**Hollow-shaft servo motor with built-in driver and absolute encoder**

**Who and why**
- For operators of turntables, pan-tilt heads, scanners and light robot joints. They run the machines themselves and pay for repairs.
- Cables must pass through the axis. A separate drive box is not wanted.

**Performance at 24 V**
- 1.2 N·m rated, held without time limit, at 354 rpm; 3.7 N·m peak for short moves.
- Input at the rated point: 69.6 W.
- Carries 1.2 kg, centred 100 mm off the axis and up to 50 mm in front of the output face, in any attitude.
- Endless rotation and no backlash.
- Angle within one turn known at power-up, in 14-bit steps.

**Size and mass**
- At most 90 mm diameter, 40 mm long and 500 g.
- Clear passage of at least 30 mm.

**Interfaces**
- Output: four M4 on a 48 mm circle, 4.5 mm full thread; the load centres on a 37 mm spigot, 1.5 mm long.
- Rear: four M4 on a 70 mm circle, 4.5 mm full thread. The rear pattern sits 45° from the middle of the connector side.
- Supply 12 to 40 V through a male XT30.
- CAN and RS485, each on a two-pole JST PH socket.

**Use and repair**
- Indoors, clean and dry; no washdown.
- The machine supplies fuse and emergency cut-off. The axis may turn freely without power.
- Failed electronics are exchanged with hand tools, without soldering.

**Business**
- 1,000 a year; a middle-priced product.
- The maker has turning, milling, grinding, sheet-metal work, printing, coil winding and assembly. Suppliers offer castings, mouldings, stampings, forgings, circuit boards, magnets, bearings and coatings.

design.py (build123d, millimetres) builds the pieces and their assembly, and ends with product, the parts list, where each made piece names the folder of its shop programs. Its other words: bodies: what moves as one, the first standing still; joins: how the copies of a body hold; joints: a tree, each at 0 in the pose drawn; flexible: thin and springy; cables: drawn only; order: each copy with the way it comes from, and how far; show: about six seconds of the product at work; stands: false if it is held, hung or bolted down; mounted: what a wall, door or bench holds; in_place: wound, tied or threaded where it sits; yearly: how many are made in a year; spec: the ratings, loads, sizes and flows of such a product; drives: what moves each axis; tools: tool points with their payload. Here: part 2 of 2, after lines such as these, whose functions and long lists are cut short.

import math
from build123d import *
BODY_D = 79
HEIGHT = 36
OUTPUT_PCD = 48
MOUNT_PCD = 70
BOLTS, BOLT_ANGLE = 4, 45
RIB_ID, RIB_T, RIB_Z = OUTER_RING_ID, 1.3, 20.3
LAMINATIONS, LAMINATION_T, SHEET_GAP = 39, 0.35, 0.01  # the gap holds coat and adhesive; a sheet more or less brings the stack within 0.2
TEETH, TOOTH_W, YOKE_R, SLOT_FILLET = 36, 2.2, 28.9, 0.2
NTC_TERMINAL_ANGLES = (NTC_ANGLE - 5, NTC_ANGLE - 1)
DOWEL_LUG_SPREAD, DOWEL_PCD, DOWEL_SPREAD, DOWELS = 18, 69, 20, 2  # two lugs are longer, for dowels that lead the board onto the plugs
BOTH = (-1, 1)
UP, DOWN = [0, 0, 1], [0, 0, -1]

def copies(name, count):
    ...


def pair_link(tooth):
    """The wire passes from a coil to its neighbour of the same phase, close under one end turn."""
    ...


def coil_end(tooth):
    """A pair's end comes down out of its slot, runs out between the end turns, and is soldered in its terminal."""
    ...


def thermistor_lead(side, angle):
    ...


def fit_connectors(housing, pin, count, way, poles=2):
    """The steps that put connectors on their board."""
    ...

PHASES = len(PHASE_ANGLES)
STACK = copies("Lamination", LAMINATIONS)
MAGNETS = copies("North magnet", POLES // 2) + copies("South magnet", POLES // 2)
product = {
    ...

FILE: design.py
    "joints": [{"name": "rotor", "type": "hinge", "on": "base", "moves": "rotor", "at": [0, 0, RIB_Z], "axis": UP}],
    # 252 turns and 0.87 ohm a phase link 12.1 mWb: 520 rpm unloaded at 24 V. With the winding at 100 C, 1.2 N m at 354 rpm takes 3.3 A and 12.9 V
    # of the bridge's 13.9, and 3.7 N m at rest 10.4 A and 11.9 V. Rated torque loses 13 W cold and 19 W hot: it is held for good on a metal
    # mount as good as an aluminium plate of 200 x 200 x 5; the thermistor lowers the current from 100 C
    "drives": [{"joint": "rotor", "by": [STACK[LAMINATIONS // 2], "North magnet-1"], "rated": 1.2, "peak": 3.7, "speed": 354 * 6, "brake": False}],
    "tools": [{"on": "Rotor cap-1", "at": [0, 0, HEIGHT], "payload_kg": 1.2}],
    # VM     24 V (12 to 40), 2.9 A rated, 16 A peak: from the XT30 (J1) by the board's planes to the bridge, gate driver and converter
    #        Nine ceramic capacitors of 10 uF 100 V share the bridge's ripple, 4 A at peak torque; D1 and D2, 1500 W each, clamp surges under 65 V
    # +5V    0.6 A: step-down converter U5, for U6
    # +3V3   0.6 A: regulator U6, for controller U1, angle sensor U7 and both transceivers
    # Motor: gate driver U2 and MOSFETs Q1 to Q6, by sockets J4 to J6 (a 2 mm pin a phase: 15 A, 20 A peak) and the stator board,
    #        through six pairs of coils each; U2 reads each phase's shunt by two tracks from the inner edges of its pads
    # Encoder: U7 reads the ring magnet in its middle plane, 74 mT radial and 16 mT tangential, trimmed round once, in steps of 14 bits
    # Thermistor: by two leads, the stator board and socket J7 to an input of U1
    # Commands: CAN on J2 (U3), with its terminator switched by SW1 and off as sold; RS485 on J3 (U4)
    # There is no brake, fan or stop button: the machine fuses VM and cuts it. Above 43 V, U1 shorts the phases, and the winding takes the braking energy
    "cables": [
        *[pair_link(tooth) for tooth in range(0, TEETH, 2)],
        *[coil_end(tooth) for tooth in range(TEETH)],
        *[thermistor_lead(side, angle) for side, angle in zip(BOTH, NTC_TERMINAL_ANGLES)],
    ],
    "order": [
        {"put": ["Base-1"]},
        {"put": copies("Dowel", DOWELS), "from": DOWN, "travel": 10},
        {"put": ["Bearing outer ring-2", "Bearing inner ring-2"], "from": UP, "travel": 15},
        {"put": ["Board liner-1"], "from": UP, "travel": 20},
        {"group": "terminals", "steps": [  # the plugs of both boards are soldered in jigs that hold their places
            {"put": ["Stator board-1"]},
            *fit_connectors("Phase plug", "Phase pin", PHASES, DOWN, poles=1),
            *fit_connectors("Stator plug", "Stator pin", 1, DOWN)]},
        {"put": ["@terminals"], "from": UP, "travel": 25},  # stuck down in a jig on the dowels, which holds its pins within 0.1 of their sockets
        {"group": "stator", "steps": [
            {"put": STACK[:1]},
            *[{"put": [sheet], "from": UP, "travel": 2} for sheet in STACK[1:]],
            {"put": ["Slot insulation-1"], "in_place": "poured"},  # put on as powder, and fused
            {"put": copies("Coil", TEETH), "in_place": "wound"},
            {"put": ["Thermistor-1"], "from": DOWN, "travel": 5}]},
        {"put": ["@stator"], "from": UP, "travel": 20},  # its wire ends stand out all round, and are soldered at the board's open rim and varnished
        {"group": "bell", "steps": [
            {"put": ["Rotor cap-1"]},
            {"put": ["Rotor ring-1"], "from": DOWN, "travel": 35},
            {"put": MAGNETS, "from": DOWN, "travel": 30}]},
        {"put": ["@bell"], "from": UP, "travel": 35},  # on a guide in its bore, which stays until the lock ring is on
        {"put": ["Bearing spacer-1"], "from": DOWN, "travel": 25},
        {"put": ["Wave spring-1"], "from": DOWN, "travel": 25},
        {"put": ["Bearing outer ring-1", "Bearing inner ring-1"], "from": DOWN, "travel": 25},
        {"group": "lock", "steps": [{"put": ["Lock ring-1"]}, {"put": ["Encoder ring-1"], "from": DOWN, "travel": 5}]},
        {"put": ["@lock"], "from": DOWN, "travel": 15},
        {"group": "driver", "steps": [
            {"put": ["Driver board-1"]},
            {"put": copies("MOSFET", 6), "from": DOWN, "travel": 5},
            {"put": ["Power plug-1", *copies("Power pin", 2), *copies("Plug peg", 2)], "from": UP, "travel": 10},
            *fit_connectors("Bus socket", "Bus pin", 2, UP),
            *fit_connectors("Phase socket", "Phase contact", PHASES, UP, poles=1),
            *fit_connectors("Stator socket", "Socket contact", 1, UP)]},
        {"put": ["@driver"], "from": DOWN, "travel": 15},  # it finds the dowels before the pins meet the sockets' fingers
        {"put": copies("Board screw", BOLTS), "from": DOWN, "travel": 15},
        {"group": "cover", "steps": [{"put": ["Rear cover-1"]}, {"put": ["Thermal pad-1"], "from": UP, "travel": 5}]},
        {"put": ["@cover"], "from": DOWN, "travel": 10},
        {"put": copies("Cover screw", BOLTS), "from": DOWN, "travel": 10},
    ],
    "show": [
        {"move": {"rotor": 60}, "seconds": 0.8},
        {"move": {"rotor": -135}, "seconds": 1.2},
        {"move": {"rotor": 0}, "seconds": 1},
        {"move": {"rotor": 720}, "seconds": 3, "steady": True},
    ],
    "stands": False, "mounted": ["Base-1"],  # bolted to the machine by the four rear threads
    "spec": {
        "size": [BODY_D, BODY_D, HEIGHT], "grams": 418, "volts": 24, "watts": 69.6,
        "mates": [["Rotor cap-1", f"PCD {OUTPUT_PCD}"], ["Rotor cap-1", "M4"], ["Base-1", f"PCD {MOUNT_PCD}"], ["Base-1", "M4"]],
        "loads": [{"joint": "rotor", "newton_metres": 3.7}],
    },
}
